Visit note: drone dock for fire watch

The customer is a small firm that equips fire brigades and forest owners with unmanned drone stations, each built to order. They want a container-type drone dock with a lifting landing platform: it stores, centres, charges and reloads one firefighting hexacopter with nobody on site. They expect 30 a year, on sites that differ.

**The aircraft (fixed)**
- 50 kg all-up, 1.19 m high. Rotors sit on a 2.68 m circle, with 1.26 m blades. Parked, it needs 3.1 x 2.8 m. Nobody is there to fold it.
- Two skids, 945 mm long and 660 mm apart. It charges at 55 V, 15 A through faces on its feet.
- Its own hoists draw up two canisters (202 mm diameter, 400 mm high, 320 mm apart) from straight below. Four sockets of 24 mm bore guide them, at ±53 and ±128 mm from its middle.
- It lands within 0.35 m of the target.

**What the dock must do**
- Ready for take-off within 2 minutes of the alarm.
- Rotors at least 0.6 m above the roof at take-off and landing.
- Hold at least 12 canisters and present them in pairs.
- Open, lift and close in 10 m/s wind. Stand shut through 30 m/s.
- IP54 when shut, outdoors all year.

**Site**
- Plot 7 x 6 m when shut. The machine may reach 3.2 m out in front.
- No more than 6 t, lifted by ISO 1161 corner fittings.
- One 230 V, 32 A single-phase supply.
- Emergency stops inside and outside.

**Money**
They sell at about €160,000, so our works cost has to stay under €95,000. Their fitters do the repairs, so wearing parts should be catalogue items.

## Design

**What the brief comes down to**

The parked aircraft is 2.8 m deep, and its rotors sweep a radius of 1,340 + 630 = 1,970 mm. The load cases are:
- 50 kg on the platform, landing up to 0.35 m off centre.
- The whole carriage rolling over an opened wall.
- 10 m/s wind on moving parts, and 30 m/s on the shut dock (0.5 × 1.25 × 30² = 0.56 kN/m²).

**1. A body deep enough for fixed rotors**

One 20-foot body is 2,438 mm wide outside, so the aircraft would have to fold. I put two side by side, 6,058 x 4,876 mm. Cutting up bought containers loses, because three of their four long walls would go. The frame is therefore our own: S235 box sections welded to bought corner castings, with 1.5 mm corrugated walls.

**2. Out through a wall, not the roof**

A roof hatch would cut the rails where the bodies meet, and would have to shed rain and snow. Instead one long wall folds down, a carriage rolls out 3,500 mm and a lift raises the pad.

Fully out, the pad's middle is 1,580 mm in front of the wall line, so the rotors still reach 390 mm back over the roof. The deck therefore rises to 2,328 mm. The blades then turn at 3,430 mm, 839 mm above the roof.

**3. A wall that is also the runway**

The leaf is 5,560 x 2,328 mm and weighs about 400 kg.
- **Drive place:** struts at the sides lose, because the carriers leave only 59 mm to the opening's right edge. Three electric cylinders lie under the floor.
- **Torque:** the leaf needs 400 × 9.81 × 1.09 m = 4.3 kN m. The cylinders give 3 × 25 kN × 67 mm = 5.0 kN m.
- **Shut position:** the lever falls to 31 mm, which leaves 2.3 kN m. Wind of 10 m/s takes about 0.9 kN m of it.
- **Hinges:** they stand in pairs, 186 mm either side of each cylinder, so its thrust goes straight into the sill.
- **Runway:** 40 x 90 x 3 ribs lie under the wheels, each with a levelling foot. With 280 kg on a wheel near mid-span, a rib sees about 80 MPa.

**4. A carriage that crosses the hinge**

Three runners stand on two rows of polyurethane wheels, so one row carries while the other crosses. Track rollers in floor channels carry the rear and stop it lifting. A 400 W servo through 50:1 and a 30 mm pinion radius gives 1.27 × 50 × 0.9 / 0.03 = 1.9 kN. Rolling about 1,030 kg at 5 % drag takes 0.5 kN.

**5. A lift with a free middle**

Canisters must arrive under the aircraft's centre, so a central column is out. Two scissor frames stand 1,000 mm apart, and the carriers pass between them.
- **Force:** folded, the arms lie at 10.3°. With pad, aircraft and half the arms at an estimated 245 kg, the nuts need 245 × 9.81 / tan 10.3° = 13.2 kN.
- **Drive:** a 750 W servo through 16:1 turns two 25 x 10 ball screws and gives about 19 kN. The screws pull, so they cannot buckle.
- **Arms:** S355 channels, 80 x 35 x 4. The moment at the middle pin is 600 N × cos 10.3° × 0.96 m = 567 N m, which with the 6.6 kN thrust along the arm makes about 60 MPa.
- **Deck:** 3 mm aluminium. Steel would add 85 kg, or 4.6 kN at the nuts.

**6. Centring a bad landing**

Two side bars close first, then two pushers, each with 582 mm of travel. Each has its own profile rail, lead screw and closed-loop stepper. At 0.5 friction the aircraft needs 50 × 9.81 × 0.5 = 245 N, and each bar gives 400 N. The screws hold without power. The pushers carry the charging contacts, which stay dead until both are closed.

The canister hatch is 580 x 380 mm, and a foot may land in it. Up to (945 − 580) / 2 = 182 mm off centre along its length, the skid then bridges the opening; farther off, one end hangs over it until the side bars close. The long edges are folded down 20° so that the foot slides out. With half the weight on that slope, a pusher needs 245 × tan(20° + 26.6°) + 245 / 2 = 382 N of its 400 N. That is too close on a guessed friction, which must be measured, or the pushers' rated force raised.

**7. Fourteen canisters on a ring**

A magazine beside the pad would need a second handling axis. A closed loop needs one motor. Seven carriers, two canisters each, stand 1,450 mm apart on a T10 belt. The 2,640 mm straights let them turn outside the 2,400 mm lift frame, and the lowered pad fits between its neighbours. On each carrier the inner rollers are 90 mm apart and the outer ones 102 mm, so four fixed rollers fit both straights and curves. The loop turns only with the pad raised. The pad then comes down over the carrier, and four pins enter the aircraft's sockets.

**8. Power, cables and stopping**

- Six servo drives of one type serve wall, carriage, lift and loop, so one spare covers all.
- Cables to the carriage roll in a chain, which is not in the model yet. One hybrid cable climbs the near arms to the pad.
- A stop button inside and one on the rear wall open a safety relay. It drops the contactor and the drives' torque, and the brakes fall in. Neither button helps someone in front when an alarm lets down the 400 kg wall. Before release the dock must therefore get a fence with a switched gate, and each site must find the ground for it. Until then the protection of people in front is missed. Still to be worked out are the fence's distance from the falling leaf and the rotors, the gate's place, and a way out for its switch's cable, as the three ways of the rear gland are taken. The customer must also accept the deeper plot.
- An air conditioner removes the heat of charger and drives.

**Making, at 30 a year**

- **Box sections, flats and channels:** sawn and drilled, so ends are square wherever possible.
- **Sheet and plate:** laser-cut and folded. Floor, leaf and walls are split to suit the machines.
- **Roof panels:** 34 a dock, 1,020 a year, all alike. This is the one piece that earns a press tool.
- **Slotted aluminium section:** sawn for the lift frames and loop beams. Its slots take the screws at any place.
- **Pivot brackets:** milled from 6061.
- **Pins of lift and wall:** turned from 42CrMo4.
- **Arm bosses and hinge eyes:** bored or reamed after welding, so that they line up.
- **Finish:** welded steel is painted after welding. Most bare aluminium is anodised.
- **Bought:** cylinders, gearmotors, screws, rails, belts, rollers, castors, seals, door gear and electrics.

**Assembly and service**

1. Weld floor, frame, walls and roof, then tracks and doors.
2. Bring linings and air conditioner in through the open front. Fit rack and cabinet.
3. Hang the cylinders, then pin the leaf.
4. Roll in the finished carriage from the front. Screw on the front stops.
5. Pin on the arms, then the pad, which is built on a bench.
6. For service, four end doors give access. With the body jacked and then set on stands, so that no fitter reaches under it on jacks alone, a cylinder tilts 12° tail down and comes out below.

**Check against the brief**

| Target | Verdict |
|---|---|
| 50 kg aircraft | Met on estimated masses: 13.2 of 19 kN, at the lowest position |
| Fits unfolded | Met, with 78 mm under the head of the front opening |
| Landing within 0.35 m | Met: 0.43 m before a skid end meets a side bar, 0.58 m the other way. Skewed landings and a foot in the hatch are to be tested |
| Ready in 2 minutes | Met: 30 + 23 + 25 + 10 = 88 s at rated speeds |
| Rotors 0.6 m over the roof | Met: 0.84 m |
| 12 canisters | Met: 14 |
| Charging at 55 V, 15 A | Met: the charger gives both, and the contacts take 60 V, 30 A |
| Plot and front space | Missed with the fence, which must also enclose the reach in front, with the rotors 1.58 + 1.97 = 3.55 m: 4.96 m behind the wall line + 3.55 m = at least 8.51 m deep when shut, not 6 m. The dock alone keeps within both: 6.07 x 5.02 m over locks, the leaf's feet and the rear stop button, and 2.78 m in front without the aircraft |
| 6 t | Met on estimate: 5.2 t |
| ISO corner fittings | Fitted. Lifting the joined bodies by them is to be tested |
| 10 m/s, moving | Wall torque suffices. Gasket force and sway of the raised pad are to be tested |
| 30 m/s, shut | Two 14 mm bolts take 2.0 kN each. Whole dock to be tested |
| IP54 | To be tested |
| 230 V, 32 A | Met: 5.0 of 7.4 kW |
| Stops inside and outside | Met |
| €95,000 | Not costed; parts and hours still have to be priced. One press tool, one lift motor, one drive type and stock sections serve it |
| Wearing parts from catalogues | Missed in part: the pins, the ball screws' ends and the loop belt's cleats are made to order. Catalogue parts must replace them, or the customer be asked to accept a stock of spares |

**Weak spots**
- The joined bodies are a 4.88 m wide load on the road. Route and permit are open for every site, and the customer must be asked who obtains them.
- Only the rear body's back and left walls are insulated. The roof alone passes about 150 W per degree, so close temperature control is not promised. Whether the aircraft's battery and the electrics stay within their limits all year has to be calculated; if not, the roof needs lining too.
- Each ball screw hangs on one belt. If a belt breaks, the other side must hold the pad alone, which is not proven, so belts need regular inspection. As the pad could fall on a fitter, each screw must also get its own brake, let in by a broken belt, before release. This need is missed so far. Still to be worked out are how a broken belt is sensed, where the brake sits on the screw, and its torque: 6.6 kN on a 10 mm lead turns a screw with up to 6,600 × 0.01 / 2π = 10.5 N m, and a pad that is already falling takes more to stop. The model still lacks both these brakes and the fence with its switched gate.
- The leaf's feet need firm, nearly level ground. Where a site lacks it, footings must be laid, which is still to be raised with the customer.

design.py (build123d, millimetres) builds the pieces and their assembly, and ends with product, the parts list, where each made piece names the folder of its shop programs. Part 1 of 5:

FILE: design.py
"""Container dock for a firefighting drone: drop wall, roll-out carriage, scissor lift, centring pad and payload loop."""

import math
from collections import defaultdict
from contextlib import contextmanager

from build123d import *


# ---- Shell: two container bodies side by side; x along them, y inward from the open face
BODY_L, BODY_W, BODY_H = 6058, 2438, 2591  # ISO 668, 1CC
CASTING = (178, 162, 118)  # ISO 1161 corner fitting
END = BODY_L / 2 - CASTING[0]  # the side rails end here
FLOOR, FLOOR_T = 150, 3
ROOF, ROOF_T = 2575, 2  # underside of the roof sheet
SET_BACK = 5  # rails and posts lie this far behind the castings' faces
POST_L = BODY_H - 2 * CASTING[2]
# Box sections are (width, height, wall)
SIDE_RAIL, END_RAIL, TOP_RAIL = (100, 150, 3), (150, 150, 3), (60, 50, 3)
CORNER_POST, FILLER, FILLER_Y = (150, 100, 4), (6, 70), 40
JAMB, HEADER, JOINT_JAMB = (100, 60, 4), (100, 50, 3), (100, 120, 3)
END_RAIL_L = BODY_W - 2 * CASTING[1]
END_FACE = END + END_RAIL[0]
STEP_X, STEP_Z = END - JAMB[1], 2443  # the recess that takes the closed wall
CLEAR_X, CLEAR_Z, FRAME_T = END - JOINT_JAMB[1], 2381, 4  # the clear opening
HEAD_TOP, EAVES = STEP_Z + HEADER[1], ROOF - TOP_RAIL[1]
FRAME_RETURN, FRAME_R = 100, 25
DOOR_POST_T, DOOR_POST_LIP, DOOR_REBATE = 4, 95, 35
NOTCH, NOTCH_Z = (35, 42, 78), (-1029, -343, 343, 1029)  # for the door hinges, from the post's middle
JOIST, JOIST_COUNT = (50, 100, 2.5), 14
JOIST_L, JOIST_Z = BODY_W - 2 * SIDE_RAIL[0], FLOOR - FLOOR_T - JOIST[1] / 2
SILL_T, SILL_FOOT, SILL_WINDOW = 6, 100, (60, 112, 20)  # the window for a wall cylinder: width, height, depth; the foot runs on behind it
SILL_L = 2 * STEP_X / 3
JOIST_PITCH = SILL_L / 5
FLOOR_W = END / 2  # four plates along each body, to fit the laser's table
WALL_T = 1.5
END_WAVE, REAR_WAVE = (END_RAIL_L / 7, 45, 42), (2 * END / 20, 36, 36)  # pitch, depth, run of a slope; one wave a strip
FRIEZE_WAVE, FRIEZE_CREST = (351, 28, 58), 114  # corrugated strip above the opening, and where one crest lies
FRIEZE_Y, FRIEZE_SEAM = 13, -15
END_WALL_H, REAR_WALL_H = ROOF - END_RAIL[1] - FLOOR, EAVES - FLOOR
END_WALL_X, REAR_WALL_Y = 5 - END_FACE, 2 * BODY_W - 10  # middle of the outer flats
LINING_T, LINING_H, LINING_GAP = 40, 2215, 3  # low enough to be carried in upright after welding
RIB_COUNT, RIB_PITCH, ROOT_GAP = 17, 330, 0.14  # one rib a panel, with welded seams between them
RIB = (190, 1940, 14, 24)  # width and length at the foot, height, run of the slope
ROOF_W = BODY_W - 20
ROOF_END = RIB_COUNT * RIB_PITCH / 2
JOINT_STRIP = (100, 3)
SIX_HOLE_PLATE, SIX_HOLE_PITCH, SIX_HOLE_Z = (95, 80, 6), (26, 32), 1160
SERVICE_X, SERVICE_Y, SERVICE_D, INLET_PLATE = (2600, 2500), (1100, 1150), 25, (200, 90, 10)  # cable ways through rails and joists
INLET_FLANGE, INLET_HOLES, GLAND_THREAD = (75, 75, 5), (60, 60), 25  # CEE flange
DOOR_T, DOOR_FRAME, DOOR_GAP, DOOR_SEAL = 2, (60, 40, 2), 8, (11, 18)  # cargo doors in the right end
DOOR_W, DOOR_H = END_RAIL_L / 2 - 2 * DOOR_GAP, END_WALL_H - 2 * DOOR_GAP
DOOR_PIVOT = (END_FACE - 15, 25)
LOCK_Y, LOCK_OUT, LOCK_D, LOCK_OVER, LOCK_GUIDE = 1100, 14, 22, 45, 900  # lock bar
INSTRUMENT_RAIL, INSTRUMENT_Y, INSTRUMENT_X = (100, 12, 1700), 4800, (480, 980, 1480, 1980)
STUD_L = 11  # M10 studs of instruments and side rollers
LEAK_SENSOR, LEAK_AT = (50, 16), (-1325, 195)  # low on the rear wall
COOLER_Y, COOLER_L, COOLER_DEPTH, COOLER_Z = 3850, 920, 420, 1505
COOLER_HANGER, COOLER_BOLTS, COOLER_GLAND = (80, 10, 400), ((110, 330), (120, 800)), (200, -60)
VENT, VENT_Z, VENT_STRIPS, VENT_PLAY = (80, 400), 2050, (4, 6), 2  # the cooler's outside air goes in and out through two wall strips
VENT_Y = [BODY_W + CASTING[1] + (k + 0.5) * END_WAVE[0] for k in VENT_STRIPS]

# ---- Drop wall
LEAF_W, LEAF_TOE = 5560, -2288  # each skin is four sheets, to fit the laser's table
HINGE_Y, HINGE_Z = 40, 100
SKIN_IN, SKIN_OUT = 1.2, 0.8
HEEL, LEAF_RIB, LEAF_RIB_X = (90, 90, 4), (40, 90, 2), (-2085, -1390, -695, 0, 1390, 2300)
WHEEL_RIB, LEAF_EDGE = (40, 90, 3), 2
LEAF_INSIDE = LEAF_W - 2 * LEAF_EDGE
LEAF_MID = FLOOR - SKIN_IN - HEEL[1] / 2
LUG_REACH, LUG_T, LUG_R, EYE_W, EYE_GAP = 50, 12, 30, 20, 1
HEEL_Y = HINGE_Y - LUG_REACH
KNUCKLE_R = FLOOR - SKIN_IN - HINGE_Z
LEAF_RIB_L = HEEL_Y - HEEL[0] - LEAF_TOE - LEAF_RIB[0]
LEAF_RIB_Y = LEAF_TOE + LEAF_RIB[0] + LEAF_RIB_L / 2
CRANK_R, CRANK_ANGLE, CRANK_EYE = 72, 27, 22
CRANK_PAD = (200, 12)  # along the heel, thickness; leads a pair of cranks into the heel's top and bottom walls
CRANK_PIN = (HINGE_Y + CRANK_R * math.sin(math.radians(CRANK_ANGLE)), HINGE_Z - CRANK_R * math.cos(math.radians(CRANK_ANGLE)))
ANCHOR_PIN = (760, 90)  # rear pin of a wall cylinder under the floor
CYLINDER_X = (-SILL_L, 0, SILL_L)
ANCHOR_BACK = ANCHOR_PIN[0] + LUG_REACH + HEEL[0]  # rear face of an anchor beam
CYLINDER_L, CYLINDER_STROKE = math.dist(CRANK_PIN, ANCHOR_PIN), 100
WALL_PIN_D, WALL_PIN_HEAD, WALL_BUSH = 20, (28, 5), 23
HINGE_X = [s * k * JOIST_PITCH / 2 for k in (1, 9, 11) for s in (-1, 1)]  # in line with joists
FORK_W = EYE_W + 2 * (EYE_GAP + LUG_T)
FORK_X = (FORK_W - LUG_T) / 2
LATCH_Z, LATCH_STROKE, LATCH_HOLE = 2200, 25, 20
FOOT_D, FOOT_Y, FOOT_BASE, FOOT_STUD = 50, -1880, 24, 80  # levelling feet under the leaf
FOOT_H = LEAF_MID - HEEL[1] / 2 - SKIN_OUT
GASKET, SILL_GASKET, GASKET_X, GASKET_Z = (20, 14), 6, 2762, 2415  # the shut wall squeezes them to 10 and 4

# ---- Carriage; PAD_X, PAD_Y is the middle of pad, loading station and aircraft
PAD_X, PAD_Y = 858, -1130
TRAVEL_OUT, TRAVEL_IN = 450, 3050
RUNNER, RUNNER_X, RUNNER_Y = (100, 50, 4), (260, 1055, 1850), (-1600, 1560)
CASTOR_Y = (-1490, -600)  # one row carries the other over the hinge
SHORT_JOIST_L = BODY_W - SIDE_RAIL[0] - ANCHOR_BACK  # a joist lies under each outer line of wheels; the right one starts behind a wall cylinder
CASTOR_H, CASTOR_WHEEL, CASTOR_PLATE, CASTOR_HOLES, CASTOR_PAD = 93, (75, 45), (94, 104, 5), (70, 80), 10
RUNNER_TOP = FLOOR + CASTOR_H + CASTOR_PAD + RUNNER[1]
RUNNER_Z = RUNNER_TOP - RUNNER[1] / 2
CROSS_FLAT, CROSS_FLAT_X, CROSS_FLAT_EDGE = (100, 15), (130, 1920), 18
FLAT_TOP = RUNNER_TOP + CROSS_FLAT[1]
BASE_SCREW_X = (170, 660, 1350)
TRACK, TRACK_X, TRACK_START = (100, 50, 6), -118, 190  # channel; its back, from the runner's middle
BUFFER = (40, 30)
SWITCH_GAP = 2  # an inductive switch's nose to steel; half of it to aluminium
TRACK_END = RUNNER_Y[1] + RUNNER[2] + TRAVEL_IN + BUFFER[1]
TRACK_STOP = (190, 250, 10)
ROLLER_D, ROLLER_W, ROLLER_COLLAR, ROLLER_Y = 87, 35, 9, (700, 1400)
ROLLER_Z = FLOOR + TRACK[2] + ROLLER_D / 2
ROLLER_PLATE = (100, 135, 12)
ROLLER_X = -RUNNER[0] / 2 - ROLLER_PLATE[2] - ROLLER_COLLAR - ROLLER_W / 2  # middle of the tread, from the runner's middle
FRONT_BUFFER_Y = ROLLER_Y[0] - TRAVEL_OUT - ROLLER_D / 2 - BUFFER[1]  # its seat
FRONT_STOP, FRONT_STOP_BOLTS = (70, 80, 8), (30, 56)  # leg along the track, height, thickness; screws from the buffer's seat, and apart
RACK, RACK_X, RACK_START, RACK_TEETH, RACK_SEAT = (20, 24), -104, TRACK_START, 460, 10
MODULE, PINION_TEETH, PINION_Y = 3, 20, 1150
PINION_Z = FLOOR + TRACK[0] + RACK[1] - MODULE + MODULE * PINION_TEETH / 2
RACK_SCREW_Y = [RACK_START + math.pi * MODULE * tooth for tooth in range(6, RACK_TEETH, 56)]
GUIDE_D, GUIDE_PLATE, GUIDE_Z = 22, (80, 50, 12), 280  # side rollers on the rack
GUIDE_X = (RACK[0] + GUIDE_D) / 2 + 0.3
BRACKET_T, DRIVE_FACE, DRIVE_TOP = 6, -140, 372  # gearmotor's seat, from the runner's middle
BEAM, WIDE_BEAM, BEAM_X, BEAM_TOP = (50, 50, 2.5), (100, 50, 2.5), (-222, 2106), 472
WIDE_BEAM_X, NARROW_BEAM_X, MID_BEAM_Y, STUB_Y = (-172, 113, 1768, 2056), (840, 1055), -565, (960, 1160)

# ---- Scissor lift; sideways sizes count from the pad's middle line
LIFT_X, FRAME_L, FRAME_W = 880, 2400, 1040
PROFILE = (40, 80)  # slotted section, slot 8, cores for M8
SLOT = ((4.1, 0), (4.1, 4.5), (10, 4.5), (10, 8.3), (6.1, 12.2))  # half a slot: across, deep
SLOT_LIP, CORE_D, CORE_Z, CORE_TAP, PROFILE_VOID = 4.5, 6.8, 20, 24, (35, 15)
BAR_Y = (FRAME_W - PROFILE[0]) / 2
CROSS_BAR_L = FRAME_W - 2 * PROFILE[0]
BASE_Z = FLAT_TOP + PROFILE[1] / 2
PIVOT_H = 85  # pin above the frame
ARM_L, ARM_UP = 1920, 54.2
ARM, ARM_BEND, ARM_TAB, ARM_HOLES = (80, 35, 4), 8, 55, (650, 40, 34)
DOUBLER = (15, 160, 52, 12)  # stiffens an arm's end against side wind: from and to along the arm, width, thickness
PIVOT_X, PIVOT_Z = 1805, BASE_Z + PROFILE[1] / 2 + PIVOT_H
SPAN, RISE = ARM_L * math.cos(math.radians(ARM_UP)), ARM_L * math.sin(math.radians(ARM_UP))
SLIDER_X = PIVOT_X - SPAN
UPPER_Z = PIVOT_Z + RISE + PIVOT_H + PROFILE[1] / 2
PIN_D, PIN_HEAD, PIN_SOCKET, PIN_PLAY, PIN_PRESS = 25, (52, 8), (16, 6), 0.04, 0.04
BOSS_D, BOSS_L, BOSS_SPIGOT, BOSS_PROUD, BOSS_BORE, SPACER_BORE = 50, 40, 36, 2, 28, 25.2
BRACKET_W, END_PLAY = 30, 0.5
OUTER_BOSS = BAR_Y - BRACKET_W / 2 - END_PLAY  # outer end of an outer arm's boss
INNER_BOSS = OUTER_BOSS - BOSS_L - END_PLAY
FIXED_BASE, FIXED_STEP, FIXED_EYE, FIXED_BOLT = (200, 36), (140, 56), 33, 85
SHEAR_D, SHEAR_SEATS, SHEAR_L = 14, (4, 7), 90  # sleeves that key a fixed bracket to its cross flat; their seats in flat and bracket
SLIDE_FOOT, SLIDE_EYE, SLIDE_BOLT = (108, 15), 28, 43
# Profile rails: rail width, rail height, overall height, block width, block length, hole pitches along and across, thread
RAIL_25, RAIL_20 = (23, 22, 40, 48, 84, 35, 35, 6), (20, 17.5, 30, 44, 80, 36, 32, 5)
RAIL_PITCH, LIFT_RAIL_L, LIFT_RAIL_HOLES, BUMPER = 120, 1000, 9, (20, 15, 7)
LIFT_RAIL_X = SLIDER_X + RAIL_25[4] / 2 + BUMPER[0] / 2 - RAIL_PITCH * (LIFT_RAIL_HOLES - 1) / 2
SLIDER_T, SLIDER_W, COUNTERSINK, SECOND_BLOCK = 15, 56, 16, 90  # the second block
SUNK_HEAD, WASHER_T = 13.44, 4  # ISO 10642 M6, DIN 6340 M8
LIFT_RANGE = (RAIL_25[4] + SECOND_BLOCK + BUMPER[0] - RAIL_PITCH * (LIFT_RAIL_HOLES - 1), 0)
NUT_STRIP = (14, 6)
LIFT_BELTS, LIFT_PULLEY_TEETH, LIFT_PITCH, MOTOR_RISE = (840, 1304), 24, 8, 30
BELT_CENTRES = [(length - LIFT_PULLEY_TEETH * LIFT_PITCH) / 2 for length in LIFT_BELTS]
BELT_REACH = [math.sqrt(c * c - MOTOR_RISE**2) for c in BELT_CENTRES]
SCREW_Y = sum(BELT_REACH) / 2
GEARBOX = (930, PAD_Y - SCREW_Y + BELT_REACH[0], BASE_Z + MOTOR_RISE)
MID_BAR_X, SCREW_LEAD, SHAFT_D = 780, 10, 18
THRUST_X, TAIL_X = MID_BAR_X + PROFILE[0] / 2, LIFT_X - FRAME_L / 2 + PROFILE[0]
HOUSING, HOUSING_BOLTS, NUT_D, NUT_PCD = (60, 70, 32), (36, 48), 40, 51  # length, width, reach below the screw
HOUSING_TOP = PROFILE[1] / 2 + RAIL_25[2]
HOUSING_SLOT, NUT_FLANGE = (15, 11), 12  # each screw is slid outward to tighten its belt
THRUST_BLOCK, OVERRUN = (136, 70, 15), 2  # takes the screws' pull from the middle bar, and stops the nut past the top
SCREW_STOP = SLIDER_X + LIFT_RANGE[0] - SECOND_BLOCK - HOUSING[0] / 2 - NUT_FLANGE - OVERRUN - THRUST_X  # a lock nut on the screw stops it past the bottom
SUPPORT_BOLT, SUPPORT_T, THRUST_L, RINGS_L, TAIL_L = 28, 14, 35, 35.5, 18
PULLEY_L, PULLEY_HUB, PULLEY_X = 36, 10, (847, 920)  # hub ends of the two belts' pulleys
PINION_AT, KEY_TOP = RACK_X - RACK[0] / 2 - PULLEY_HUB - DRIVE_FACE, SHAFT_D / 2 + 2.5
# Gearmotors: gearbox square, pilot, bolt circle, bolt, shaft, motor square, motor length, right-angled
TRAVEL_GEAR, LIFT_GEAR, LOOP_GEAR = (62, 50, 70, 6, SHAFT_D, 60, 150, False), (80, 50, 84, 6, SHAFT_D, 80, 180, True), (100, 70, 100, 8, 25, 80, 180, True)

# ---- Payload loop
LOOP_A, LOOP_B, LOOP_R = 2640, 2035, 295  # the straights, and the curves' radius
LOOP_Y = PAD_Y + LOOP_R + LOOP_B / 2
BEAM_Y = (PAD_Y + (BEAM[0] - PROFILE[0]) / 2, MID_BEAM_Y, 2 * LOOP_Y - PAD_Y - (BEAM[0] - PROFILE[0]) / 2)
LOOP_TOP = BEAM_TOP + PROFILE[1]
V_RAIL = [(-12, 0), (12, 0), (12, 12), (18, 12), (22, 16), (18, 20), (-18, 20), (-22, 16), (-18, 12), (-12, 12)]
V_HEIGHT, V_SINK = 20, 6.5
V_APEX, V_ROOT, V_PITCH = (22, 16), 14, 360  # roller's radius at the rail's edge
CURVE_SCREWS, CURVE_WEB_T = (12, 45, 78), 12
CORNER_T, CORNER_TAB, CORNER_R, CORNER_BOLTS = 10, 70, 320, (20, 52)
CHEEK, CORNER_RIB = (60, 76, 6), (-45, 180, 28)  # ribs that tie a corner plate to its beams; they pass under belt and pulley
CHEEK_AT = CORNER_TAB - CHEEK[0] / 2 - 4  # from the beam's end
CLEAT, CLEAT_X, CLEAT_BOLT = (115, 80, 5), 1040, 25
LOOP_TEETH, LOOP_PITCH, BELT_W, BELT_Z = 80, 10, 25, 524  # T10
PULLEY_R = LOOP_TEETH * LOOP_PITCH / (2 * math.pi)
BELT_BACK, BELT_LAND = 1.1, 0.93  # outside and inside the pitch line
GUARD_R, GUARD_FLAT, GUARD_SKIRT, GUARD_T, GUARD_Z, GUARD_POST = 138, 160, 45, 2, 552, 145
AXLE_D, AXLE_SHOULDER, AXLE_COLLAR, AXLE_STUD = 20, 500, 32, (16, 50)
LOOP_SHAFT = LOOP_GEAR[4]
TROLLEY, TROLLEY_Z = (640, 310, 10), 582
ROLLER_SIDE, INNER_BASE = V_APEX[0] + V_ROOT + 0.05, 45
CURVE_R = math.sqrt((LOOP_R - ROLLER_SIDE) ** 2 - INNER_BASE**2) + ROLLER_SIDE  # a plate's middle on a curve
OUTER_BASE = math.sqrt((LOOP_R + ROLLER_SIDE) ** 2 - (CURVE_R + ROLLER_SIDE) ** 2)  # so that four rollers fit straights and curves
V_ROLLERS = [(s * INNER_BASE, ROLLER_SIDE) for s in (-1, 1)] + [(s * OUTER_BASE, -ROLLER_SIDE) for s in (-1, 1)]
DOG_Y, CLEAT_H = 143, 20  # post by which the belt takes a plate along
DOG_MIDDLE, CLEAT_REACH = DOG_Y - (LOOP_R - CURVE_R) / 2, LOOP_R - DOG_Y - PULLEY_R - BELT_BACK
CARRIER, CARRIER_T, CARRIER_PLATE, CARRIER_LID = (650, 320, 475), 2, 6, 15
SLEEVE_D, SLEEVE_X, SHELL_SEAM = 210, 160, 0.4
DRAIN_D, DRAIN_Y = 12, -94  # one drain in each sleeve, beside the canister's foot and outside the rail
GUIDE_TIP, GUIDE_STUD = 5, (8, 14, 2, 6.2)  # thread, its length, its relief's width and diameter
GUIDE_PIN, GUIDE_PINS = (20, 283, 35), (53, 128)  # diameter, height, point; places
CORNER_ARC = LOOP_TEETH * LOOP_PITCH / 4
CARRIER_PITCH = (2 * (LOOP_A + LOOP_B) + 4 * CORNER_ARC) / 7  # along the belt, so that one step brings the next carrier to the station
CORNER_STOP = 90 * (CARRIER_PITCH - LOOP_A / 2) / CORNER_ARC  # degrees into the curve
SIDE_STOP = 2 * CARRIER_PITCH - CORNER_ARC - (LOOP_A + LOOP_B) / 2  # behind the side's middle
LOOP_JOG = 21  # degrees of the pulleys for which every carrier stays on its own straight or curve

# ---- Landing pad; heights count from the tray's underside, radial sizes from the pad's middle
TRAY_Z = UPPER_Z + PROFILE[1] / 2
PAD_R, TRAY_R, TRAY_H, PAD_T, PAD_BEND = 1200, 1090, 120, 3, 4
DECK_Z = TRAY_Z + TRAY_H + PAD_T
TRAY_FLANGE, TRAY_WINDOW = 40, (92, 35)
RIM_H, RIM_FLANGE, RIM_SLOT, RIM_PITCH = 50, 36, (86, 22), 250
HATCH, DECK_SLOT = (580, 380), 16  # the opening for the canisters, and the slots for the bars' fins
RAMP_L, RAMP_SLOPE, RAMP_RELIEF = 40, 20, 6  # the opening's long edges are folded down, so that the aircraft's feet slide out of it
PAD_JOIST, PAD_JOIST_R = (30, TRAY_H, 3), 385
WALL_RIVETS, RIM_RIVETS, JOIST_RIVETS = (1113, (250, 800)), (1178, (250, 900)), (250, 750)
RIVET_HOLE, PAD_CABLE_Y, PAD_CABLE_Z = 5, 620, 15
GUIDE_BEAM, GUIDE_IN, GUIDE_OUT = (50, 30), PAD_JOIST_R + PAD_JOIST[0] / 2, 1062
BEARER, BEARER_L, BEARER_APART = (20, 30, 2), TRAY_R - PAD_T - GUIDE_IN, 60  # carries the deck beside a pusher's slot
PAD_RAIL_HOLES, PAD_RAIL_TAP, LEAD_Z, LEAD = 6, 11, 85, 3
MOTOR_PLATE, NEMA_23 = (70, 86, 12), (47.14, 38.5)  # NEMA 23 face: holes' square, pilot
SLIDER_BLOCK, BAR_FOOT = (60, 50, 45), (60, 90, 5)
FIN_Z = GUIDE_BEAM[1] + RAIL_20[2] + SLIDER_BLOCK[2] + BAR_FOOT[2]
FIN_T, FIN_LOW, FIN_APART = 12, TRAY_H + PAD_T + 4, 37
SLIDE_IN, SLIDE_OUT = GUIDE_IN + RAIL_20[4] / 2, GUIDE_OUT - RAIL_20[4] / 2
SIDE_BAR, SIDE_BAR_R, SIDE_BAR_Z, SIDE_BAR_LEAD = (20, 40, 2), 635, 200, 110
PUSH_BAR, PUSH_BAR_L, PUSH_BAR_Z, PUSH_BAR_LEAD = (20, 20, 2), 510, 190, 38
CONTACT, CONTACT_Y, CONTACT_BOLT = (105, 45, 25), 203, 26
CONTACT_FREE, CONTACT_STROKE = 30, 6  # depth over the free shoe, and the shoe's travel
CONTACT_DEPTH = CONTACT_FREE - CONTACT_STROKE / 2  # a closed pusher presses the shoes half in

# ---- Electrics, all
CABINET, CABINET_T, CABINET_X, CABINET_Y = (700, 1100, 220), 2, 2700, 3300
CABINET_LIP, CABINET_FEET, CABINET_DUCT = 25, ((-300, 40), (300, 40), (-300, 120), (300, 120)), (-150, 85)
GROMMETS = {"Floor grommet": (70, CABINET_T + FLOOR_T, 4), "Side grommet": (60, CABINET_T, 4), "Top grommet": (40, CABINET_T, 4)}  # hole, wall, lip
FLOOR_DUCT, SIDE_DUCT, TOP_DUCT = [size[0] for size in GROMMETS.values()]
JAMB_DUCT, EARTH_PAD = 16, (24, 24, 8)
CABINET_EARTH, COVER_EARTH, FLOOR_EARTH = (-440, 120), (-240, -440), (-470, 120)  # studs for the earth wires
SIDE_DUCT_Z, COVER_SCREW_IN, CLINCH_D = 60, 12, 5.4
RIVET_NUTS = {4: (6, 9, 1, 4.5, 8.7), 10: (13, 19, 2, 10, 17.9)}  # hole, head, its height, thread's length, depth as set
PANEL, PANEL_LIFT, PANEL_POSTS, STANDOFF_D = (640, 1020, 4), 12, (290, 480), 8.7
# Units on the cabinet's panel: width, height, depth and places
UNITS = {
    "Servo drive": ((55, 160, 150), [(-240 + 75 * k, 380) for k in range(6)]),
    "Mains breaker": ((144, 85, 70), [(-200, -330)]),
    "Branch breakers": ((72, 85, 70), [(0, -100)]),
    "Drive contactor": ((55, 90, 95), [(-70, -330)]),
    "Safety relay": ((25, 100, 115), [(0, -330)]),
    "Terminal row": ((200, 50, 45), [(160, -330)]),
    "Control supply": ((85, 125, 128), [(-230, 140)]),
    "Stepper supply": ((85, 125, 128), [(-120, 140)]),
    "Charger": ((175, 95, 55), [(60, 140)]),
    "Gateway": ((100, 110, 40), [(230, 140)]),
    "Backup battery": ((200, 155, 98), [(-170, -100)]),
}
BOARD, BOARD_HOLES, BOARD_LIFT, CABINET_BOARD, PAD_BOARD_Y = (100, 60, 1.6), (92, 52), 8, (130, -100), -880
BOARD_PLUGS = {"supply": (-30, -20), "left bolt": (10, -20), "right bolt": (30, -20), "bus": (-30, 20), "first switch": (0, 20), "second switch": (17, 20), "beacon": (33, 20)}
PAD_TERMINAL_Y, PAD_SWITCH, SWITCH_WAY = -380, (17, 68), 240
BOARD_COVER, BOARD_COVER_BOLT = (130, 90, 36, 1.5), 78
SWITCH_NOSE, SWITCH_THREAD, SWITCH_TAIL = 25, 30, 42
BUTTON_PLATE, BUTTON_HOLES, BUTTON_Z = (80, 80, 6), ((-20, -27), (20, 27)), 1300

# ---- The aircraft that the dock serves; heights count from the deck
SKID, SKID_Y, LEG_X, LEG_TOP = (27, 945), 330, 200, (200, 955)
ARM_TUBE, ROTOR_CIRCLE, ARM_HEIGHT, BLADE_Z, BLADE_R = 58, 1340, 990, 1102, 630
ROTORS = ((-90, 0), (-30, 52), (30, 110), (90, 0), (150, 70), (210, 90))  # arm's heading, parked blades' heading
CAN, CAN_Z, PIN_SOCKETS = (260, 375), 58, (34, 24)  # the tubes into which its own hoists draw the canisters

UP, DOWN, RIGHT, LEFT, BACK, FRONT = (0, 0, 1), (0, 0, -1), (1, 0, 0), (-1, 0, 0), (0, 1, 0), (0, -1, 0)
SIDES = (-1, 1)
CUT = Mode.SUBTRACT


# ======== Features. Each works in the part that is being built; across an axis, points are (y, z), (x, z) or (x, y)
def across(axis, at):
    return {"X": Plane.YZ.offset(at), "Y": Plane.XZ.offset(-at), "Z": Plane.XY.offset(at)}[axis]


def both(size, middle=0):
    return middle - size / 2, middle + size / 2


def grid(a, b, u=0, v=0):
    """The four corners of an a x b pattern about (u, v)."""
    return [(u + s * a / 2, v + t * b / 2) for s in SIDES for t in SIDES]


def row(count, pitch, middle=0):
    return [middle + (k - (count - 1) / 2) * pitch for k in range(count)]


def polar(radius, degrees):
    return radius * math.cos(math.radians(degrees)), radius * math.sin(math.radians(degrees))


def ring(circle, count=4, first=45):
    return [polar(circle / 2, first + 360 * k / count) for k in range(count)]


def outline(corners):
    """A sketch through corners (u, v) or (u, v, radius)."""
    with BuildSketch() as flat:
        Polygon(*[c[:2] for c in corners], align=None)
        for radius in {c[2] for c in corners if len(c) > 2 and c[2]}:
            fillet([v for v in flat.vertices() if any(c[2:] == (radius,) and math.dist(c[:2], (v.X, v.Y)) < 1e-4 for c in corners)], radius)
    return flat.sketch


def oblong(w, h, radius=0, u=0, v=0):
    return [(u + s * w / 2, v + t * h / 2, radius) for s, t in ((-1, -1), (1, -1), (1, 1), (-1, 1))]


def pull(sketch, axis, span, mode=Mode.ADD):
    extrude(across(axis, span[0]) * sketch, amount=span[1] - span[0], dir={"X": RIGHT, "Y": BACK, "Z": UP}[axis], mode=mode)


def prism(corners, axis, span, mode=Mode.ADD):
    pull(outline(corners), axis, span, mode)


def block(xs, ys, zs, mode=Mode.ADD):
    with Locations((sum(xs) / 2, sum(ys) / 2, sum(zs) / 2)):
        Box(abs(xs[1] - xs[0]), abs(ys[1] - ys[0]), abs(zs[1] - zs[0]), mode=mode)


def rods(d, axis, span, spots=((0, 0),), mode=Mode.ADD):
    with Locations(*[across(axis, sum(span) / 2).location * Location(spot) for spot in spots]):
        Cylinder(d / 2, abs(span[1] - span[0]), mode=mode)


def holes(d, axis, span, spots=((0, 0),)):
    rods(d, axis, span, spots, CUT)


def ovals(length, width, axis, span, spots=((0, 0),), turn=0, mode=Mode.ADD):
    with BuildSketch() as flat:
        with Locations(*spots):
            SlotOverall(length, width, rotation=turn)
    pull(flat.sketch, axis, span, mode)


def hexagon(flats, span, mode=Mode.ADD):
    prism(ring(flats / math.cos(math.pi / 6), 6, 0), "Z", span, mode)


def turned(profile, degrees=360, mode=Mode.ADD):
    """Revolves (radius, z) corners about z."""
    revolve(Plane.XZ * outline(profile), Axis.Z, degrees, mode=mode)


def blind_hole(d, depth, spots):
    """Drilled from planes' origins down their -z, with the drill's point."""
    with BuildPart() as tool:
        turned([(0, 0), (d / 2, 0), (d / 2, -depth), (0, -depth - 0.3 * d)])
    with Locations(*spots):
        add(tool.part, mode=CUT)


def blind_thread(d, pitch, depth, spots):
    """Tapped likewise, with the tap drill's extra depth."""
    core, floor = (d - pitch) / 2, -depth - 3 * pitch
    with BuildPart() as tool:
        turned([(0, 0), (d / 2, 0), (d / 2, -depth), (core, -depth), (core, floor), (0, floor - 0.6 * core)])
    with Locations(*spots):
        add(tool.part, mode=CUT)


def strut(d, a, b, mode=Mode.ADD):
    way = Vector(b) - Vector(a)
    with Locations(Plane(origin=a, z_dir=way).location):
        Cylinder(d / 2, way.length, align=(Align.CENTER, Align.CENTER, Align.MIN), mode=mode)


def fold(line, t, radius):
    """Corners of a sheet of thickness t along its middle line, bent with this inside radius."""
    points = [Vector(p) for p in line]
    ways = [(b - a).normalized() for a, b in zip(points, points[1:])]
    faces = []
    for side in SIDES:
        face = []
        for k, p in enumerate(points):
            before, after = ways[max(k - 1, 0)], ways[min(k, len(ways) - 1)]
            mitre = Vector(-before.Y - after.Y, before.X + after.X) / (1 + before.dot(after))
            q, turn = p + mitre * side * t / 2, before.cross(after).Z * side
            face.append((q.X, q.Y, 0 if abs(turn) < 1e-6 else radius if turn > 0 else radius + t))
        faces.append(face)
    return faces[0] + faces[1][::-1]


def wave(pitch, depth, run, start, end, crest=0):
    """Middle line of a trapezoid corrugation from start to end; the outer flats lie at v = 0, one of them about crest."""
    flat = pitch / 2 - run
    steps = ((flat / 2, 0), (flat / 2 + run, depth), (pitch - flat / 2 - run, depth), (pitch - flat / 2, 0))
    corners = [(crest + k * pitch + u, v) for k in range(-12, 12) for u, v in steps if start < crest + k * pitch + u < end]
    return [(start, corners[0][1]), *corners, (end, corners[-1][1])]


def tube(section, length, sharp=False):
    """A box section along x about the origin."""
    w, h, wall = section
    prism(oblong(w, h, 0 if sharp else 2 * wall), "X", both(length))
    prism(oblong(w - 2 * wall, h - 2 * wall, 0 if sharp else wall), "X", both(length), CUT)


def pan(w, h, depth, t):
    """A tray on z = 0 with four sides folded up and open corners."""
    for axis, wide, long in (("Y", w, h), ("X", h, w)):
        side = (wide - t) / 2
        prism(fold([(-side, depth), (-side, t / 2), (side, t / 2), (side, depth)], t, t), axis, both(long - 4 * t - 1))


def lug(base, eye, radius, t):
    """A plate across x that tapers from the two points of its base to a round eye."""
    corners = list(base)
    for point, side in ((base[-1], 1), (base[0], -1)):
        reach = math.dist(point, eye)
        angle = math.degrees(math.atan2(point[1] - eye[1], point[0] - eye[0]) + side * math.acos(radius / reach))
        corners.append(tuple(a + b for a, b in zip(eye, polar(radius, angle))))
    prism(corners, "X", both(t))
    rods(2 * radius, "X", both(t), [eye])


def profile_section():
    """Outline of the 40 x 80 slotted section, without its cores."""
    w, h = PROFILE[0] / 2, PROFILE[1] / 2
    slot = [(-a, d) for a, d in SLOT] + list(SLOT[::-1])
    half = [(w - d, z + a) for z in (-CORE_Z, CORE_Z) for a, d in slot] + [(w, h)] + [(-a, h - d) for a, d in slot] + [(-w, h)]
    return half + [(-u, -v) for u, v in half]


def profile(length):
    prism(profile_section(), "X", both(length))
    prism(oblong(*PROFILE_VOID), "X", both(length), CUT)
    holes(CORE_D, "X", both(length), [(0, s * CORE_Z) for s in SIDES])


# ======== Shell
def make_side_rail():
    with BuildPart() as rail:
        tube(SIDE_RAIL, 2 * END)
        holes(SERVICE_D, "Y", both(SIDE_RAIL[0]), [(x, 0) for x in SERVICE_X])
    return rail.part


def make_inlet_plate():
    (w, h, t), inlet = INLET_PLATE, (SERVICE_X[0] - SERVICE_X[1]) / 2
    with BuildPart() as plate:
        prism(oblong(w, h, 8), "Z", (0, t))
        holes(20, "Z", (0, t), [(inlet, 0)])
        holes(5, "Z", (0, t), grid(*INLET_HOLES, inlet))
        holes(GLAND_THREAD, "Z", (0, t), [(-inlet, 0)])  # M25 x 1.5
    return plate.part


def make_end_rail():
    with BuildPart() as rail:
        tube(END_RAIL, END_RAIL_L)
    return rail.part


def make_top_rail():
    with BuildPart() as rail:
        tube(TOP_RAIL, 2 * END)
    return rail.part


def make_corner_post():
    with BuildPart() as post:
        tube(CORNER_POST, POST_L)
    return post.part


def make_corner_filler():
    with BuildPart() as bar:
        Box(POST_L, *FILLER)
    return bar.part


def make_door_post():
    t, w = DOOR_POST_T, END_RAIL[0]
    seat = CASTING[1] - SET_BACK - t / 2  # the flange that the door's seal bears on
    with BuildPart() as post:
        prism(fold([(t / 2, DOOR_POST_LIP), (t / 2, t / 2), (w - t / 2, t / 2), (w - t / 2, seat), (w - DOOR_REBATE, seat)], t, t), "Z", both(POST_L))
        for z in NOTCH_Z:
            block((w - NOTCH[0], w), (0, NOTCH[1]), both(NOTCH[2], z), CUT)
    return post.part


def jamb(rear):
    with BuildPart() as post:
        tube(JAMB, HEAD_TOP)
        holes(24, "Z", (0, JAMB[1] / 2), [(LATCH_Z - HEAD_TOP / 2, 0)])  # M24 x 1.5 for the latch
        holes(JAMB_DUCT, "Y", sorted((0, rear * JAMB[0] / 2)), [(FLOOR / 2 - HEAD_TOP / 2, 0)])  # cable way
    return post.part


def make_left_jamb():
    return jamb(-1)


def make_right_jamb():
    return jamb(1)


def make_joint_jamb():
    with BuildPart() as post:
        tube(JOINT_JAMB, REAR_WALL_H - SIDE_RAIL[1])
    return post.part


def make_header():
    with BuildPart() as header:
        tube(HEADER, 2 * STEP_X)
    return header.part


def make_frame_side():
    w, top = END - CLEAR_X, HEAD_TOP - FLOOR
    with BuildPart() as side:
        prism([(0, 0), (w, 0), (w, top), (-FRAME_RETURN, top), (-FRAME_RETURN, CLEAR_Z - FLOOR), (0, CLEAR_Z - FLOOR, FRAME_R)], "Z", both(FRAME_T))
    return side.part


def make_frame_head():
    with BuildPart() as head:
        Box(CLEAR_X - FRAME_RETURN, HEAD_TOP - CLEAR_Z, FRAME_T)
    return head.part


def frieze(start, end):
    with BuildPart() as strip:
        prism(fold(wave(*FRIEZE_WAVE, start, end, FRIEZE_CREST), WALL_T, 3), "Z", (0, EAVES - HEAD_TOP))
    return strip.part


def make_left_frieze():
    return frieze(-END, FRIEZE_SEAM)


def make_right_frieze():
    return frieze(FRIEZE_SEAM, END)


def make_sill():
    t = SILL_T
    with BuildPart() as sill:
        prism(fold([(-t / 2, FLOOR), (-t / 2, t / 2), (SILL_FOOT - t, t / 2)], t, 8), "X", both(SILL_L))
        block(both(SILL_WINDOW[0]), (-t, SILL_WINDOW[2] - t), (0, SILL_WINDOW[1]), CUT)
    return sill.part


def make_floor_joist():
    with BuildPart() as joist:
        tube(JOIST, JOIST_L)
        holes(SERVICE_D, "Y", both(JOIST[0]), [(y - BODY_W / 2, 0) for y in SERVICE_Y])
    return joist.part


def make_short_joist():
    with BuildPart() as joist:
        tube(JOIST, SHORT_JOIST_L)
        holes(SERVICE_D, "Y", both(JOIST[0]), [(y - ANCHOR_BACK - SHORT_JOIST_L / 2, 0) for y in SERVICE_Y])
    return joist.part


def make_floor_plate():
    with BuildPart() as plate:
        Box(FLOOR_W, JOIST_L, FLOOR_T)
    return plate.part


def make_cabinet_floor_plate():
    x, y = CABINET_X - 1.5 * FLOOR_W, CABINET_Y - 1.5 * BODY_W
    with BuildPart() as plate:
        Box(FLOOR_W, JOIST_L, FLOOR_T)
        holes(FLOOR_DUCT, "Z", both(FLOOR_T), [(x + CABINET_DUCT[1], y + CABINET_DUCT[0])])
        holes(6, "Z", both(FLOOR_T), [(x + deep, y + u) for u, deep in (*CABINET_FEET, FLOOR_EARTH)])
    return plate.part


def make_end_wall_panel():
    with BuildPart() as panel:
        prism(fold(wave(*END_WAVE, 0, END_WAVE[0]), WALL_T, 3), "Z", both(END_WALL_H))
    return panel.part


def make_vented_wall_panel():
    with BuildPart() as panel:  # z points down
        add(make_end_wall_panel())
        prism(oblong(*VENT, 5, END_WAVE[0] / 2, FLOOR + END_WALL_H / 2 - VENT_Z), "Y", (0, 2 * END_WAVE[1]), CUT)
    return panel.part


def make_rear_wall_panel():
    with BuildPart() as panel:
        prism(fold(wave(*REAR_WAVE, *both(REAR_WAVE[0]), REAR_WAVE[0] / 2), WALL_T, 3), "Z", both(REAR_WALL_H))
    return panel.part


def roof_rib(lift):
    """The pressed rib above a sheet face that lies at this height."""
    w, length, h, run = RIB
    grow = lift * math.tan(math.atan2(h, run) / 2)
    with BuildPart() as rib:
        for z, less in ((lift, -grow), (lift + h, run - grow)):
            with BuildSketch(Plane.XY.offset(z)):
                RectangleRounded(w - 2 * less, length - 2 * less, 70 - less)
        loft()
    return rib.part


def make_roof_panel():
    with BuildPart() as panel:
        block(both(RIB_PITCH - ROOT_GAP), both(ROOF_W), (0, ROOF_T))
        add(roof_rib(ROOF_T))
        add(roof_rib(0), mode=CUT)
    return panel.part


def make_roof_end():
    x, y = END - ROOF_END, END_RAIL_L / 2
    half = [(0, ROOF_W / 2), (x, ROOF_W / 2), (x, y), (END_FACE - ROOF_END - 6, y)]
    with BuildPart() as plate:
        prism(half + [(u, -v) for u, v in half[::-1]], "Z", (0, ROOF_T))
    return plate.part


def make_joint_strip():
    with BuildPart() as strip:
        Box(2 * END, *JOINT_STRIP)
    return strip.part


def make_six_hole_plate():
    with BuildPart() as plate:
        prism(oblong(*SIX_HOLE_PLATE[:2], 6), "Z", both(SIX_HOLE_PLATE[2]))
        holes(11, "Z", both(SIX_HOLE_PLATE[2]), [(u, v) for u in row(3, SIX_HOLE_PITCH[0]) for v in row(2, SIX_HOLE_PITCH[1])])
    return plate.part


def make_cargo_door():
    with BuildPart() as door:
        block(both(DOOR_W), both(DOOR_H), (0, DOOR_T))
    return door.part


def door_edge(length):
    """Mitred, so that the seal is backed all round; +y is the door's edge."""
    w, h, _ = DOOR_FRAME
    with BuildPart() as edge:
        tube(DOOR_FRAME, length)
        prism([(w - length / 2, -w / 2), (length / 2 - w, -w / 2), (length / 2, w / 2), (-length / 2, w / 2)], "Z", both(h), Mode.INTERSECT)
    return edge.part


def make_door_stile():
    return door_edge(DOOR_H)


def make_door_rail():
    return door_edge(DOOR_W)


def make_door_brace():
    with BuildPart() as brace:
        tube(DOOR_FRAME, DOOR_W - 2 * DOOR_FRAME[0])
    return brace.part


def make_instrument_rail():
    w, t, length = INSTRUMENT_RAIL
    with BuildPart() as rail:
        Box(length, w, t)
        holes(10, "Z", both(t), [(x - sum(INSTRUMENT_X) / 4, 0) for x in INSTRUMENT_X])
    return rail.part


def make_cooler_hanger():
    w, t, length = COOLER_HANGER
    with BuildPart() as bar:
        Box(length, w, t)
        holes(9, "Z", both(t), [(x - length / 2, 0) for x in COOLER_BOLTS[0]])
    return bar.part


def make_button_plate():
    with BuildPart() as plate:
        prism(oblong(*BUTTON_PLATE[:2], 5), "Z", (0, BUTTON_PLATE[2]))
        holes(4, "Z", (0, BUTTON_PLATE[2]), BUTTON_HOLES)
    return plate.part


# ======== Drop wall
def make_leaf_heel():
    with BuildPart() as heel:
        tube(HEEL, LEAF_INSIDE)
    return heel.part


def make_leaf_toe():
    with BuildPart() as toe:
        tube(LEAF_RIB, LEAF_INSIDE)
    return toe.part


LATCH_SEAT = (HINGE_Y + HINGE_Z - LATCH_Z, HINGE_Z + JAMB[0] / 2 - HINGE_Y - LEAF_MID)


def make_leaf_edge():
    with BuildPart() as strip:
        block((LEAF_TOE, HEEL_Y), both(HEEL[1]), both(LEAF_EDGE))
        holes(LATCH_HOLE, "Z", both(LEAF_EDGE), [LATCH_SEAT])  # takes the latch bolt
    return strip.part


def make_leaf_rib():
    with BuildPart() as rib:
        tube(LEAF_RIB, LEAF_RIB_L)
    return rib.part


def make_wheel_rib():
    """The ribs on which the carriage's wheels run; a foot stands under each."""
    with BuildPart() as rib:
        tube(WHEEL_RIB, LEAF_RIB_L)
        holes(RIVET_NUTS[10][0], "Z", (-LEAF_RIB[1] / 2, 0), [(FOOT_Y - LEAF_RIB_Y, 0)])
    return rib.part


def make_leaf_stile():
    with BuildPart() as stile:
        tube(WHEEL_RIB, LEAF_RIB_L)
        holes(LATCH_HOLE, "Y", both(LEAF_RIB[0]), [(LATCH_SEAT[0] - LEAF_RIB_Y, LATCH_SEAT[1])])
    return stile.part


def make_inner_skin():
    with BuildPart() as skin:
        block(both(LEAF_W / 4), (LEAF_TOE, HINGE_Y), (-SKIN_IN, 0))
    return skin.part


def outer_skin(middle):
    with BuildPart() as skin:
        block(both(LEAF_W / 4), (LEAF_TOE, HEEL_Y), (-SKIN_OUT, 0))
        if feet := [(x - middle, FOOT_Y) for x in RUNNER_X if abs(x - middle) < LEAF_W / 8]:
            holes(RIVET_NUTS[10][0] + 1, "Z", (-SKIN_OUT, 0), feet)
    return skin.part


def make_outer_skin():
    return outer_skin(-LEAF_W / 8)


def make_middle_outer_skin():
    return outer_skin(LEAF_W / 8)


def make_end_outer_skin():
    return outer_skin(3 * LEAF_W / 8)


def heel_face(eye, pad=0):
    """Top and bottom of the flat on the heel tube's back, or on a pad of this thickness there, from an eye at (y, z)."""
    return [(HEEL_Y + pad - eye[0], LEAF_MID + s * (HEEL[1] / 2 - 2 * HEEL[2]) - eye[1]) for s in (1, -1)]


def make_fork_lug():
    with BuildPart() as plate:
        lug(heel_face((HINGE_Y, HINGE_Z)), (0, 0), LUG_R, LUG_T)
        holes(WALL_PIN_D, "X", both(LUG_T))
    return plate.part


def knuckle(eye, t, below=(), pad=0):
    """Carries the inner skin's lip, and rounds it off about the hinge, so that the carriage's wheels cross to the sill."""
    (back, low), y, z = heel_face(eye, pad)[1], HINGE_Y - eye[0] + KNUCKLE_R, HINGE_Z - eye[1]
    prism([(back, low), *below, (y, z - 10), (y, z + KNUCKLE_R, KNUCKLE_R), (back, z + KNUCKLE_R)], "X", both(t))


def make_wheel_knuckle():
    with BuildPart() as plate:
        knuckle((HINGE_Y, HINGE_Z), EYE_W)
    return plate.part


def make_crank_pad():
    length, t = CRANK_PAD
    with BuildPart() as pad:  # as high as the heel, and welded all round; the upper seam is ground flush under the skin
        block(both(length), both(HEEL[1]), (0, t))
    return pad.part


def make_crank():
    with BuildPart() as plate:
        lug(heel_face(CRANK_PIN, CRANK_PAD[1]), (0, 0), CRANK_EYE, LUG_T)
        knuckle(CRANK_PIN, LUG_T, [(0, 0), (CRANK_EYE, 0)], CRANK_PAD[1])
        holes(WALL_PIN_D, "X", both(LUG_T))
    return plate.part


def make_sill_lug():
    y = SIDE_RAIL[0] - SILL_T - HINGE_Y
    with BuildPart() as plate:  # a goose neck, so that the inner skin swings past above it
        prism([(y, -8), (y, -82), polar(LUG_R, 225), (0, 0), polar(LUG_R, -15)], "X", both(EYE_W))
        rods(2 * LUG_R, "X", both(EYE_W))
        holes(WALL_BUSH, "X", both(EYE_W))
    return plate.part


def make_anchor_beam():
    with BuildPart() as beam:
        tube(HEEL, JOIST_PITCH - JOIST[0])
    return beam.part


CIRCLIP = {WALL_PIN_D: (19, 2.6, 4, 3.6), PIN_D: (23.9, 3, 4.4, 4.2)}  # DIN 471: groove, the ring's width, its ears, and their gap
GROOVE_W, PIN_TIP, CLIP_GAP = 1.3, 3, 0.3


def headed_pin(d, head, grip, seat=0):
    """The head lies on z = 0, the shank runs down to a circlip groove; its first part is pressed into a bracket."""
    r, root, groove = (d - PIN_PLAY) / 2, CIRCLIP[d][0] / 2, -grip - CLIP_GAP
    tip, big = groove - GROOVE_W - PIN_TIP, (d + PIN_PRESS) / 2
    shank = [(r, -seat), (big, 1 - seat), (big, 0)] if seat else [(r, 0)]
    with BuildPart() as pin:
        turned([(0, tip), (r - 1, tip), (r, tip + 1), (r, groove - GROOVE_W), (root, groove - GROOVE_W), (root, groove), (r, groove), *shank,
                (head[0] / 2, 0), (head[0] / 2, head[1] - 1), (head[0] / 2 - 1, head[1]), (0, head[1])])
        if d == PIN_D:
            holes(PIN_SOCKET[0], "Z", (head[1] - PIN_SOCKET[1], head[1]))
    return pin.part


SHORT_GRIP, CENTRE_GRIP = BRACKET_W + END_PLAY + BOSS_L, 2 * BOSS_L + END_PLAY
LONG_GRIP = SHORT_GRIP + END_PLAY + BOSS_L


def make_wall_pin():
    return headed_pin(WALL_PIN_D, WALL_PIN_HEAD, FORK_W, LUG_T)


# ======== Tracks and carriage
FRONT_STOP_HOLES = [(FRONT_STOP_BOLTS[0], z) for z in both(FRONT_STOP_BOLTS[1])]


def track(rack):
    h, w, t = TRACK
    with BuildPart() as channel:  # along x from the front end; its back lies on z = 0, and y points up from the floor
        block((0, TRACK_END - TRACK_START), both(h), (0, w))
        block((0, TRACK_END - TRACK_START), both(h - 2 * t), (t, w), CUT)
        holes(6, "Z", (0, t), [(FRONT_BUFFER_Y + y - TRACK_START, ROLLER_Z + z - FLOOR - h / 2) for y, z in FRONT_STOP_HOLES])
        if rack:
            holes(12, "Z", (0, t), [(ROLLER_Y[1] + TRAVEL_IN - TRACK_START, ROLLER_Z - FLOOR - h / 2)])  # M12 x 1 for the home switch, which sees the rear roller's side
            holes(6, "Y", (h / 2 - t, h / 2), [(y - TRACK_START, RACK_X - TRACK_X) for y in RACK_SCREW_Y])
    return channel.part


def make_track():
    return track(False)


def make_rack_track():
    return track(True)


def make_track_stop():
    w, h, t = TRACK_STOP
    z = RUNNER_Z - FLOOR
    with BuildPart() as plate:
        prism([(TRACK_X, 0), (TRACK_X + w, 0), (TRACK_X + w, h - 80, 10), (TRACK_X + 100, h, 10), (TRACK_X, h, 10)], "Z", (0, t))
        holes(9, "Z", (0, t), [(0, z)])
    return plate.part

def make_front_stop():
    """An angle on a track's back, which holds a buffer in the mouth, square to the front roller; it is unscrewed to roll the carriage out."""
    leg, h, t = FRONT_STOP
    with BuildPart() as angle:  # the track's back lies on x = 0, the buffer's seat on y = 0
        prism(fold([(-t / 2, leg), (-t / 2, -t / 2), (TRACK[1], -t / 2)], t, 10), "Z", both(h))
        holes(9, "Y", (-t, 0), [(ROLLER_X - TRACK_X, 0)])
        holes(6.6, "X", (-t, 0), FRONT_STOP_HOLES)
    return angle.part


def make_runner():
    with BuildPart() as runner:
        tube(RUNNER, RUNNER_Y[1] - RUNNER_Y[0])
    return runner.part


def make_castor_pad():
    with BuildPart() as pad:
        prism(oblong(*CASTOR_PLATE[:2], 8), "Z", (0, CASTOR_PAD))
        holes(8, "Z", (0, CASTOR_PAD), grid(*CASTOR_HOLES))
    return pad.part


def make_runner_cap():
    w, h, t = RUNNER
    with BuildPart() as cap:
        prism(oblong(w, h, 2 * t), "Z", (0, t))
    return cap.part


def cross_flat(side):
    w, t = CROSS_FLAT
    with BuildPart() as flat:  # the holes lie on y = 0, under the frame's bar
        block(CROSS_FLAT_X, (side * CROSS_FLAT_EDGE, side * (CROSS_FLAT_EDGE - w)), (-t, 0))
        holes(9, "Z", (-t, 0), [(x, 0) for x in BASE_SCREW_X])
        holes(8, "Z", (-t, 0), [(x, 0) for x in both(2 * FIXED_BOLT, PIVOT_X)])
        blind_hole(SHEAR_D, SHEAR_SEATS[0], [Pos(x, 0, 0) for x in both(2 * FIXED_BOLT, PIVOT_X)])
    return flat.part


def make_near_cross_flat():
    return cross_flat(-1)


def make_far_cross_flat():
    return cross_flat(1)


def make_thrust_block():
    with BuildPart() as bar:
        Box(*THRUST_BLOCK)
    return bar.part


def make_roller_plate():
    w, h, t = ROLLER_PLATE
    top = RUNNER_TOP - 2 * RUNNER[2] - ROLLER_Z
    with BuildPart() as plate:
        prism([(-w / 2, top - h, 25), (w / 2, top - h, 25), (w / 2, top), (-w / 2, top)], "Z", (0, t))
        holes(20.5, "Z", (0, t))
    return plate.part


def make_guide_plate():
    w, length, t = GUIDE_PLATE
    edge = -RUNNER[0] / 2 - ROLLER_PLATE[2] - RACK_X
    with BuildPart() as plate:
        prism([(edge - w, -length / 2, 10), (edge, -length / 2), (edge, length / 2), (edge - w, length / 2, 10)], "Z", (0, t))
        holes(10, "Z", (0, t), [(s * GUIDE_X, 0) for s in SIDES])
    return plate.part


def gear_seat(gear):
    holes(gear[1] + 0.5, "X", (-BRACKET_T, BRACKET_T))
    holes(6.6, "X", (-BRACKET_T, BRACKET_T), ring(gear[2]))


def make_drive_bracket():
    t, top = BRACKET_T, DRIVE_TOP - PINION_Z - BRACKET_T / 2
    with BuildPart() as bracket:
        prism(fold([(t / 2, -42), (t / 2, top), (-DRIVE_FACE, top), (-DRIVE_FACE, RUNNER_TOP - PINION_Z)], t, 8), "Y", both(100))
        gear_seat(TRAVEL_GEAR)
    return bracket.part


def make_lift_bracket():
    t, low = BRACKET_T, RUNNER_TOP - GEARBOX[2] + BRACKET_T / 2
    with BuildPart() as bracket:
        prism(fold([(-t / 2, 48), (-t / 2, low), (RUNNER_X[1] + 35 - GEARBOX[0], low)], t, 8), "Y", both(110))
        gear_seat(LIFT_GEAR)
    return bracket.part


def make_frame_post():
    with BuildPart() as post:
        tube(BEAM, BEAM_TOP - BEAM[1] - RUNNER_TOP)
    return post.part


def make_cross_beam():
    with BuildPart() as beam:
        tube(BEAM, BEAM_X[1] - BEAM_X[0])
    return beam.part


def make_wide_beam():
    with BuildPart() as beam:
        tube(WIDE_BEAM, BEAM_Y[2] - BEAM_Y[1] - BEAM[0])
    return beam.part


def make_narrow_beam():
    with BuildPart() as beam:
        tube(BEAM, BEAM_Y[2] - BEAM_Y[1] - BEAM[0])
    return beam.part


def make_stub_beam():
    with BuildPart() as beam:
        tube(BEAM, NARROW_BEAM_X[1] - NARROW_BEAM_X[0] - BEAM[0])
    return beam.part


def make_loop_cleat():
    w, h, t = CLEAT
    with BuildPart() as plate:
        prism(oblong(w, h, 8, v=-5), "Z", (0, t))
        holes(9, "Z", (0, t), [(s * CLEAT_BOLT, CORE_Z) for s in SIDES])
    return plate.part


# ======== Scissor lift
CROSS_BAR_X = (LIFT_X - (FRAME_L - PROFILE[0]) / 2, LIFT_X + (FRAME_L - PROFILE[0]) / 2)


def make_long_bar():
    with BuildPart() as bar:
        profile(FRAME_L)
        holes(7, "Y", both(PROFILE[0]), [(x - LIFT_X, s * CORE_Z) for x in (*CROSS_BAR_X, MID_BAR_X) for s in SIDES])  # for the key
        holes(SHEAR_D, "Z", both(PROFILE[1]), [(PIVOT_X - LIFT_X + s * FIXED_BOLT, 0) for s in SIDES])
    return bar.part


def tapped_cores():
    for s in SIDES:
        holes(8, "X", (s * CROSS_BAR_L / 2, s * (CROSS_BAR_L / 2 - CORE_TAP)), [(0, t * CORE_Z) for t in SIDES])


def make_end_bar():
    with BuildPart() as bar:
        profile(CROSS_BAR_L)
        tapped_cores()
    return bar.part


def make_middle_bar():
    with BuildPart() as bar:
        profile(CROSS_BAR_L)
        tapped_cores()
        holes(30, "Y", both(PROFILE[0]), [(s * SCREW_Y, 0) for s in SIDES])
    return bar.part


def nut_strip(length, count, pitch):
    with BuildPart() as strip:
        block(both(length), both(NUT_STRIP[0]), (-NUT_STRIP[1], 0))
        holes(6, "Z", (-NUT_STRIP[1], 0), [(x, 0) for x in row(count, pitch)])
    return strip.part


def make_lift_nut_strip():
    return nut_strip(LIFT_RAIL_L, LIFT_RAIL_HOLES, RAIL_PITCH)


def make_scissor_arm():
    w, deep, t = ARM
    side, tab = (w - t) / 2, w - 2 * (t + ARM_BEND)
    with BuildPart() as arm:
        prism(fold([(deep, -side), (t / 2, -side), (t / 2, side), (deep, side)], t, ARM_BEND), "X", both(ARM_L - 2 * ARM_TAB))
        ovals(ARM_L + tab - 2, tab - 2, "Y", (0, t))
        holes(BOSS_SPIGOT + 0.3, "Y", (0, t), [(x, 0) for x in row(3, ARM_L / 2)])
        holes(6.6, "Y", (0, t), [spot for s in SIDES for spot in grid(*ARM_HOLES[1:], s * ARM_HOLES[0])])
    return arm.part


def make_arm_doubler():
    start, end, w, t = DOUBLER
    with BuildPart() as plate:  # about the pin; it fits round the boss
        block((start, end), both(w), (0, t))
        holes(BOSS_D, "Z", (0, t))
    return plate.part


def make_arm_boss():
    r, step, bore = BOSS_D / 2, BOSS_PROUD + ARM[2], BOSS_BORE / 2
    with BuildPart() as boss:
        turned([(bore + 0.5, 0), (BOSS_SPIGOT / 2 - 0.5, 0), (BOSS_SPIGOT / 2, 0.5), (BOSS_SPIGOT / 2, step), (r, step), (r, BOSS_L - 1), (r - 1, BOSS_L),
                (bore + 0.5, BOSS_L), (bore, BOSS_L - 0.5), (bore, 0.5)])
    return boss.part


def make_arm_spacer():
    r, bore = BOSS_D / 2, SPACER_BORE / 2
    with BuildPart() as spacer:
        turned([(bore + 0.5, 0), (r - 1, 0), (r, 1), (r, BOSS_L - 1), (r - 1, BOSS_L), (bore + 0.5, BOSS_L), (bore, BOSS_L - 0.5), (bore, 0.5)])
    return spacer.part


def make_short_pin():
    return headed_pin(PIN_D, PIN_HEAD, SHORT_GRIP, BRACKET_W)


def make_long_pin():
    return headed_pin(PIN_D, PIN_HEAD, LONG_GRIP, BRACKET_W)


def make_centre_pin():
    return headed_pin(PIN_D, PIN_HEAD, CENTRE_GRIP)


def eye_on(steps, height, radius):
    """A pivot bracket's side view, along z: stepped foot, upright and round top, with the pin's bore."""
    half = [(steps[0][0] / 2, 0)]
    for (w, h), inner in zip(steps, [w / 2 for w, h in steps[1:]] + [radius]):
        half += [(w / 2, h, 2), (inner, h, 6.5)]
    half.append((radius, height))
    prism(half + [(-c[0], *c[1:]) for c in half[::-1]], "Z", both(BRACKET_W))
    rods(2 * radius, "Z", both(BRACKET_W), [(0, height)])
    holes(PIN_D, "Z", both(BRACKET_W), [(0, height)])


SLIDE_EYE_H = PIVOT_H - RAIL_25[2] - SLIDER_T


def make_fixed_bracket():
    with BuildPart() as bracket:
        eye_on([FIXED_BASE, FIXED_STEP], PIVOT_H, FIXED_EYE)
        holes(9, "Y", (0, FIXED_BASE[1]), [(s * FIXED_BOLT, 0) for s in SIDES])
        blind_hole(SHEAR_D, SHEAR_SEATS[1], [Location((s * FIXED_BOLT, 0, 0), (90, 0, 0)) for s in SIDES])
    return bracket.part
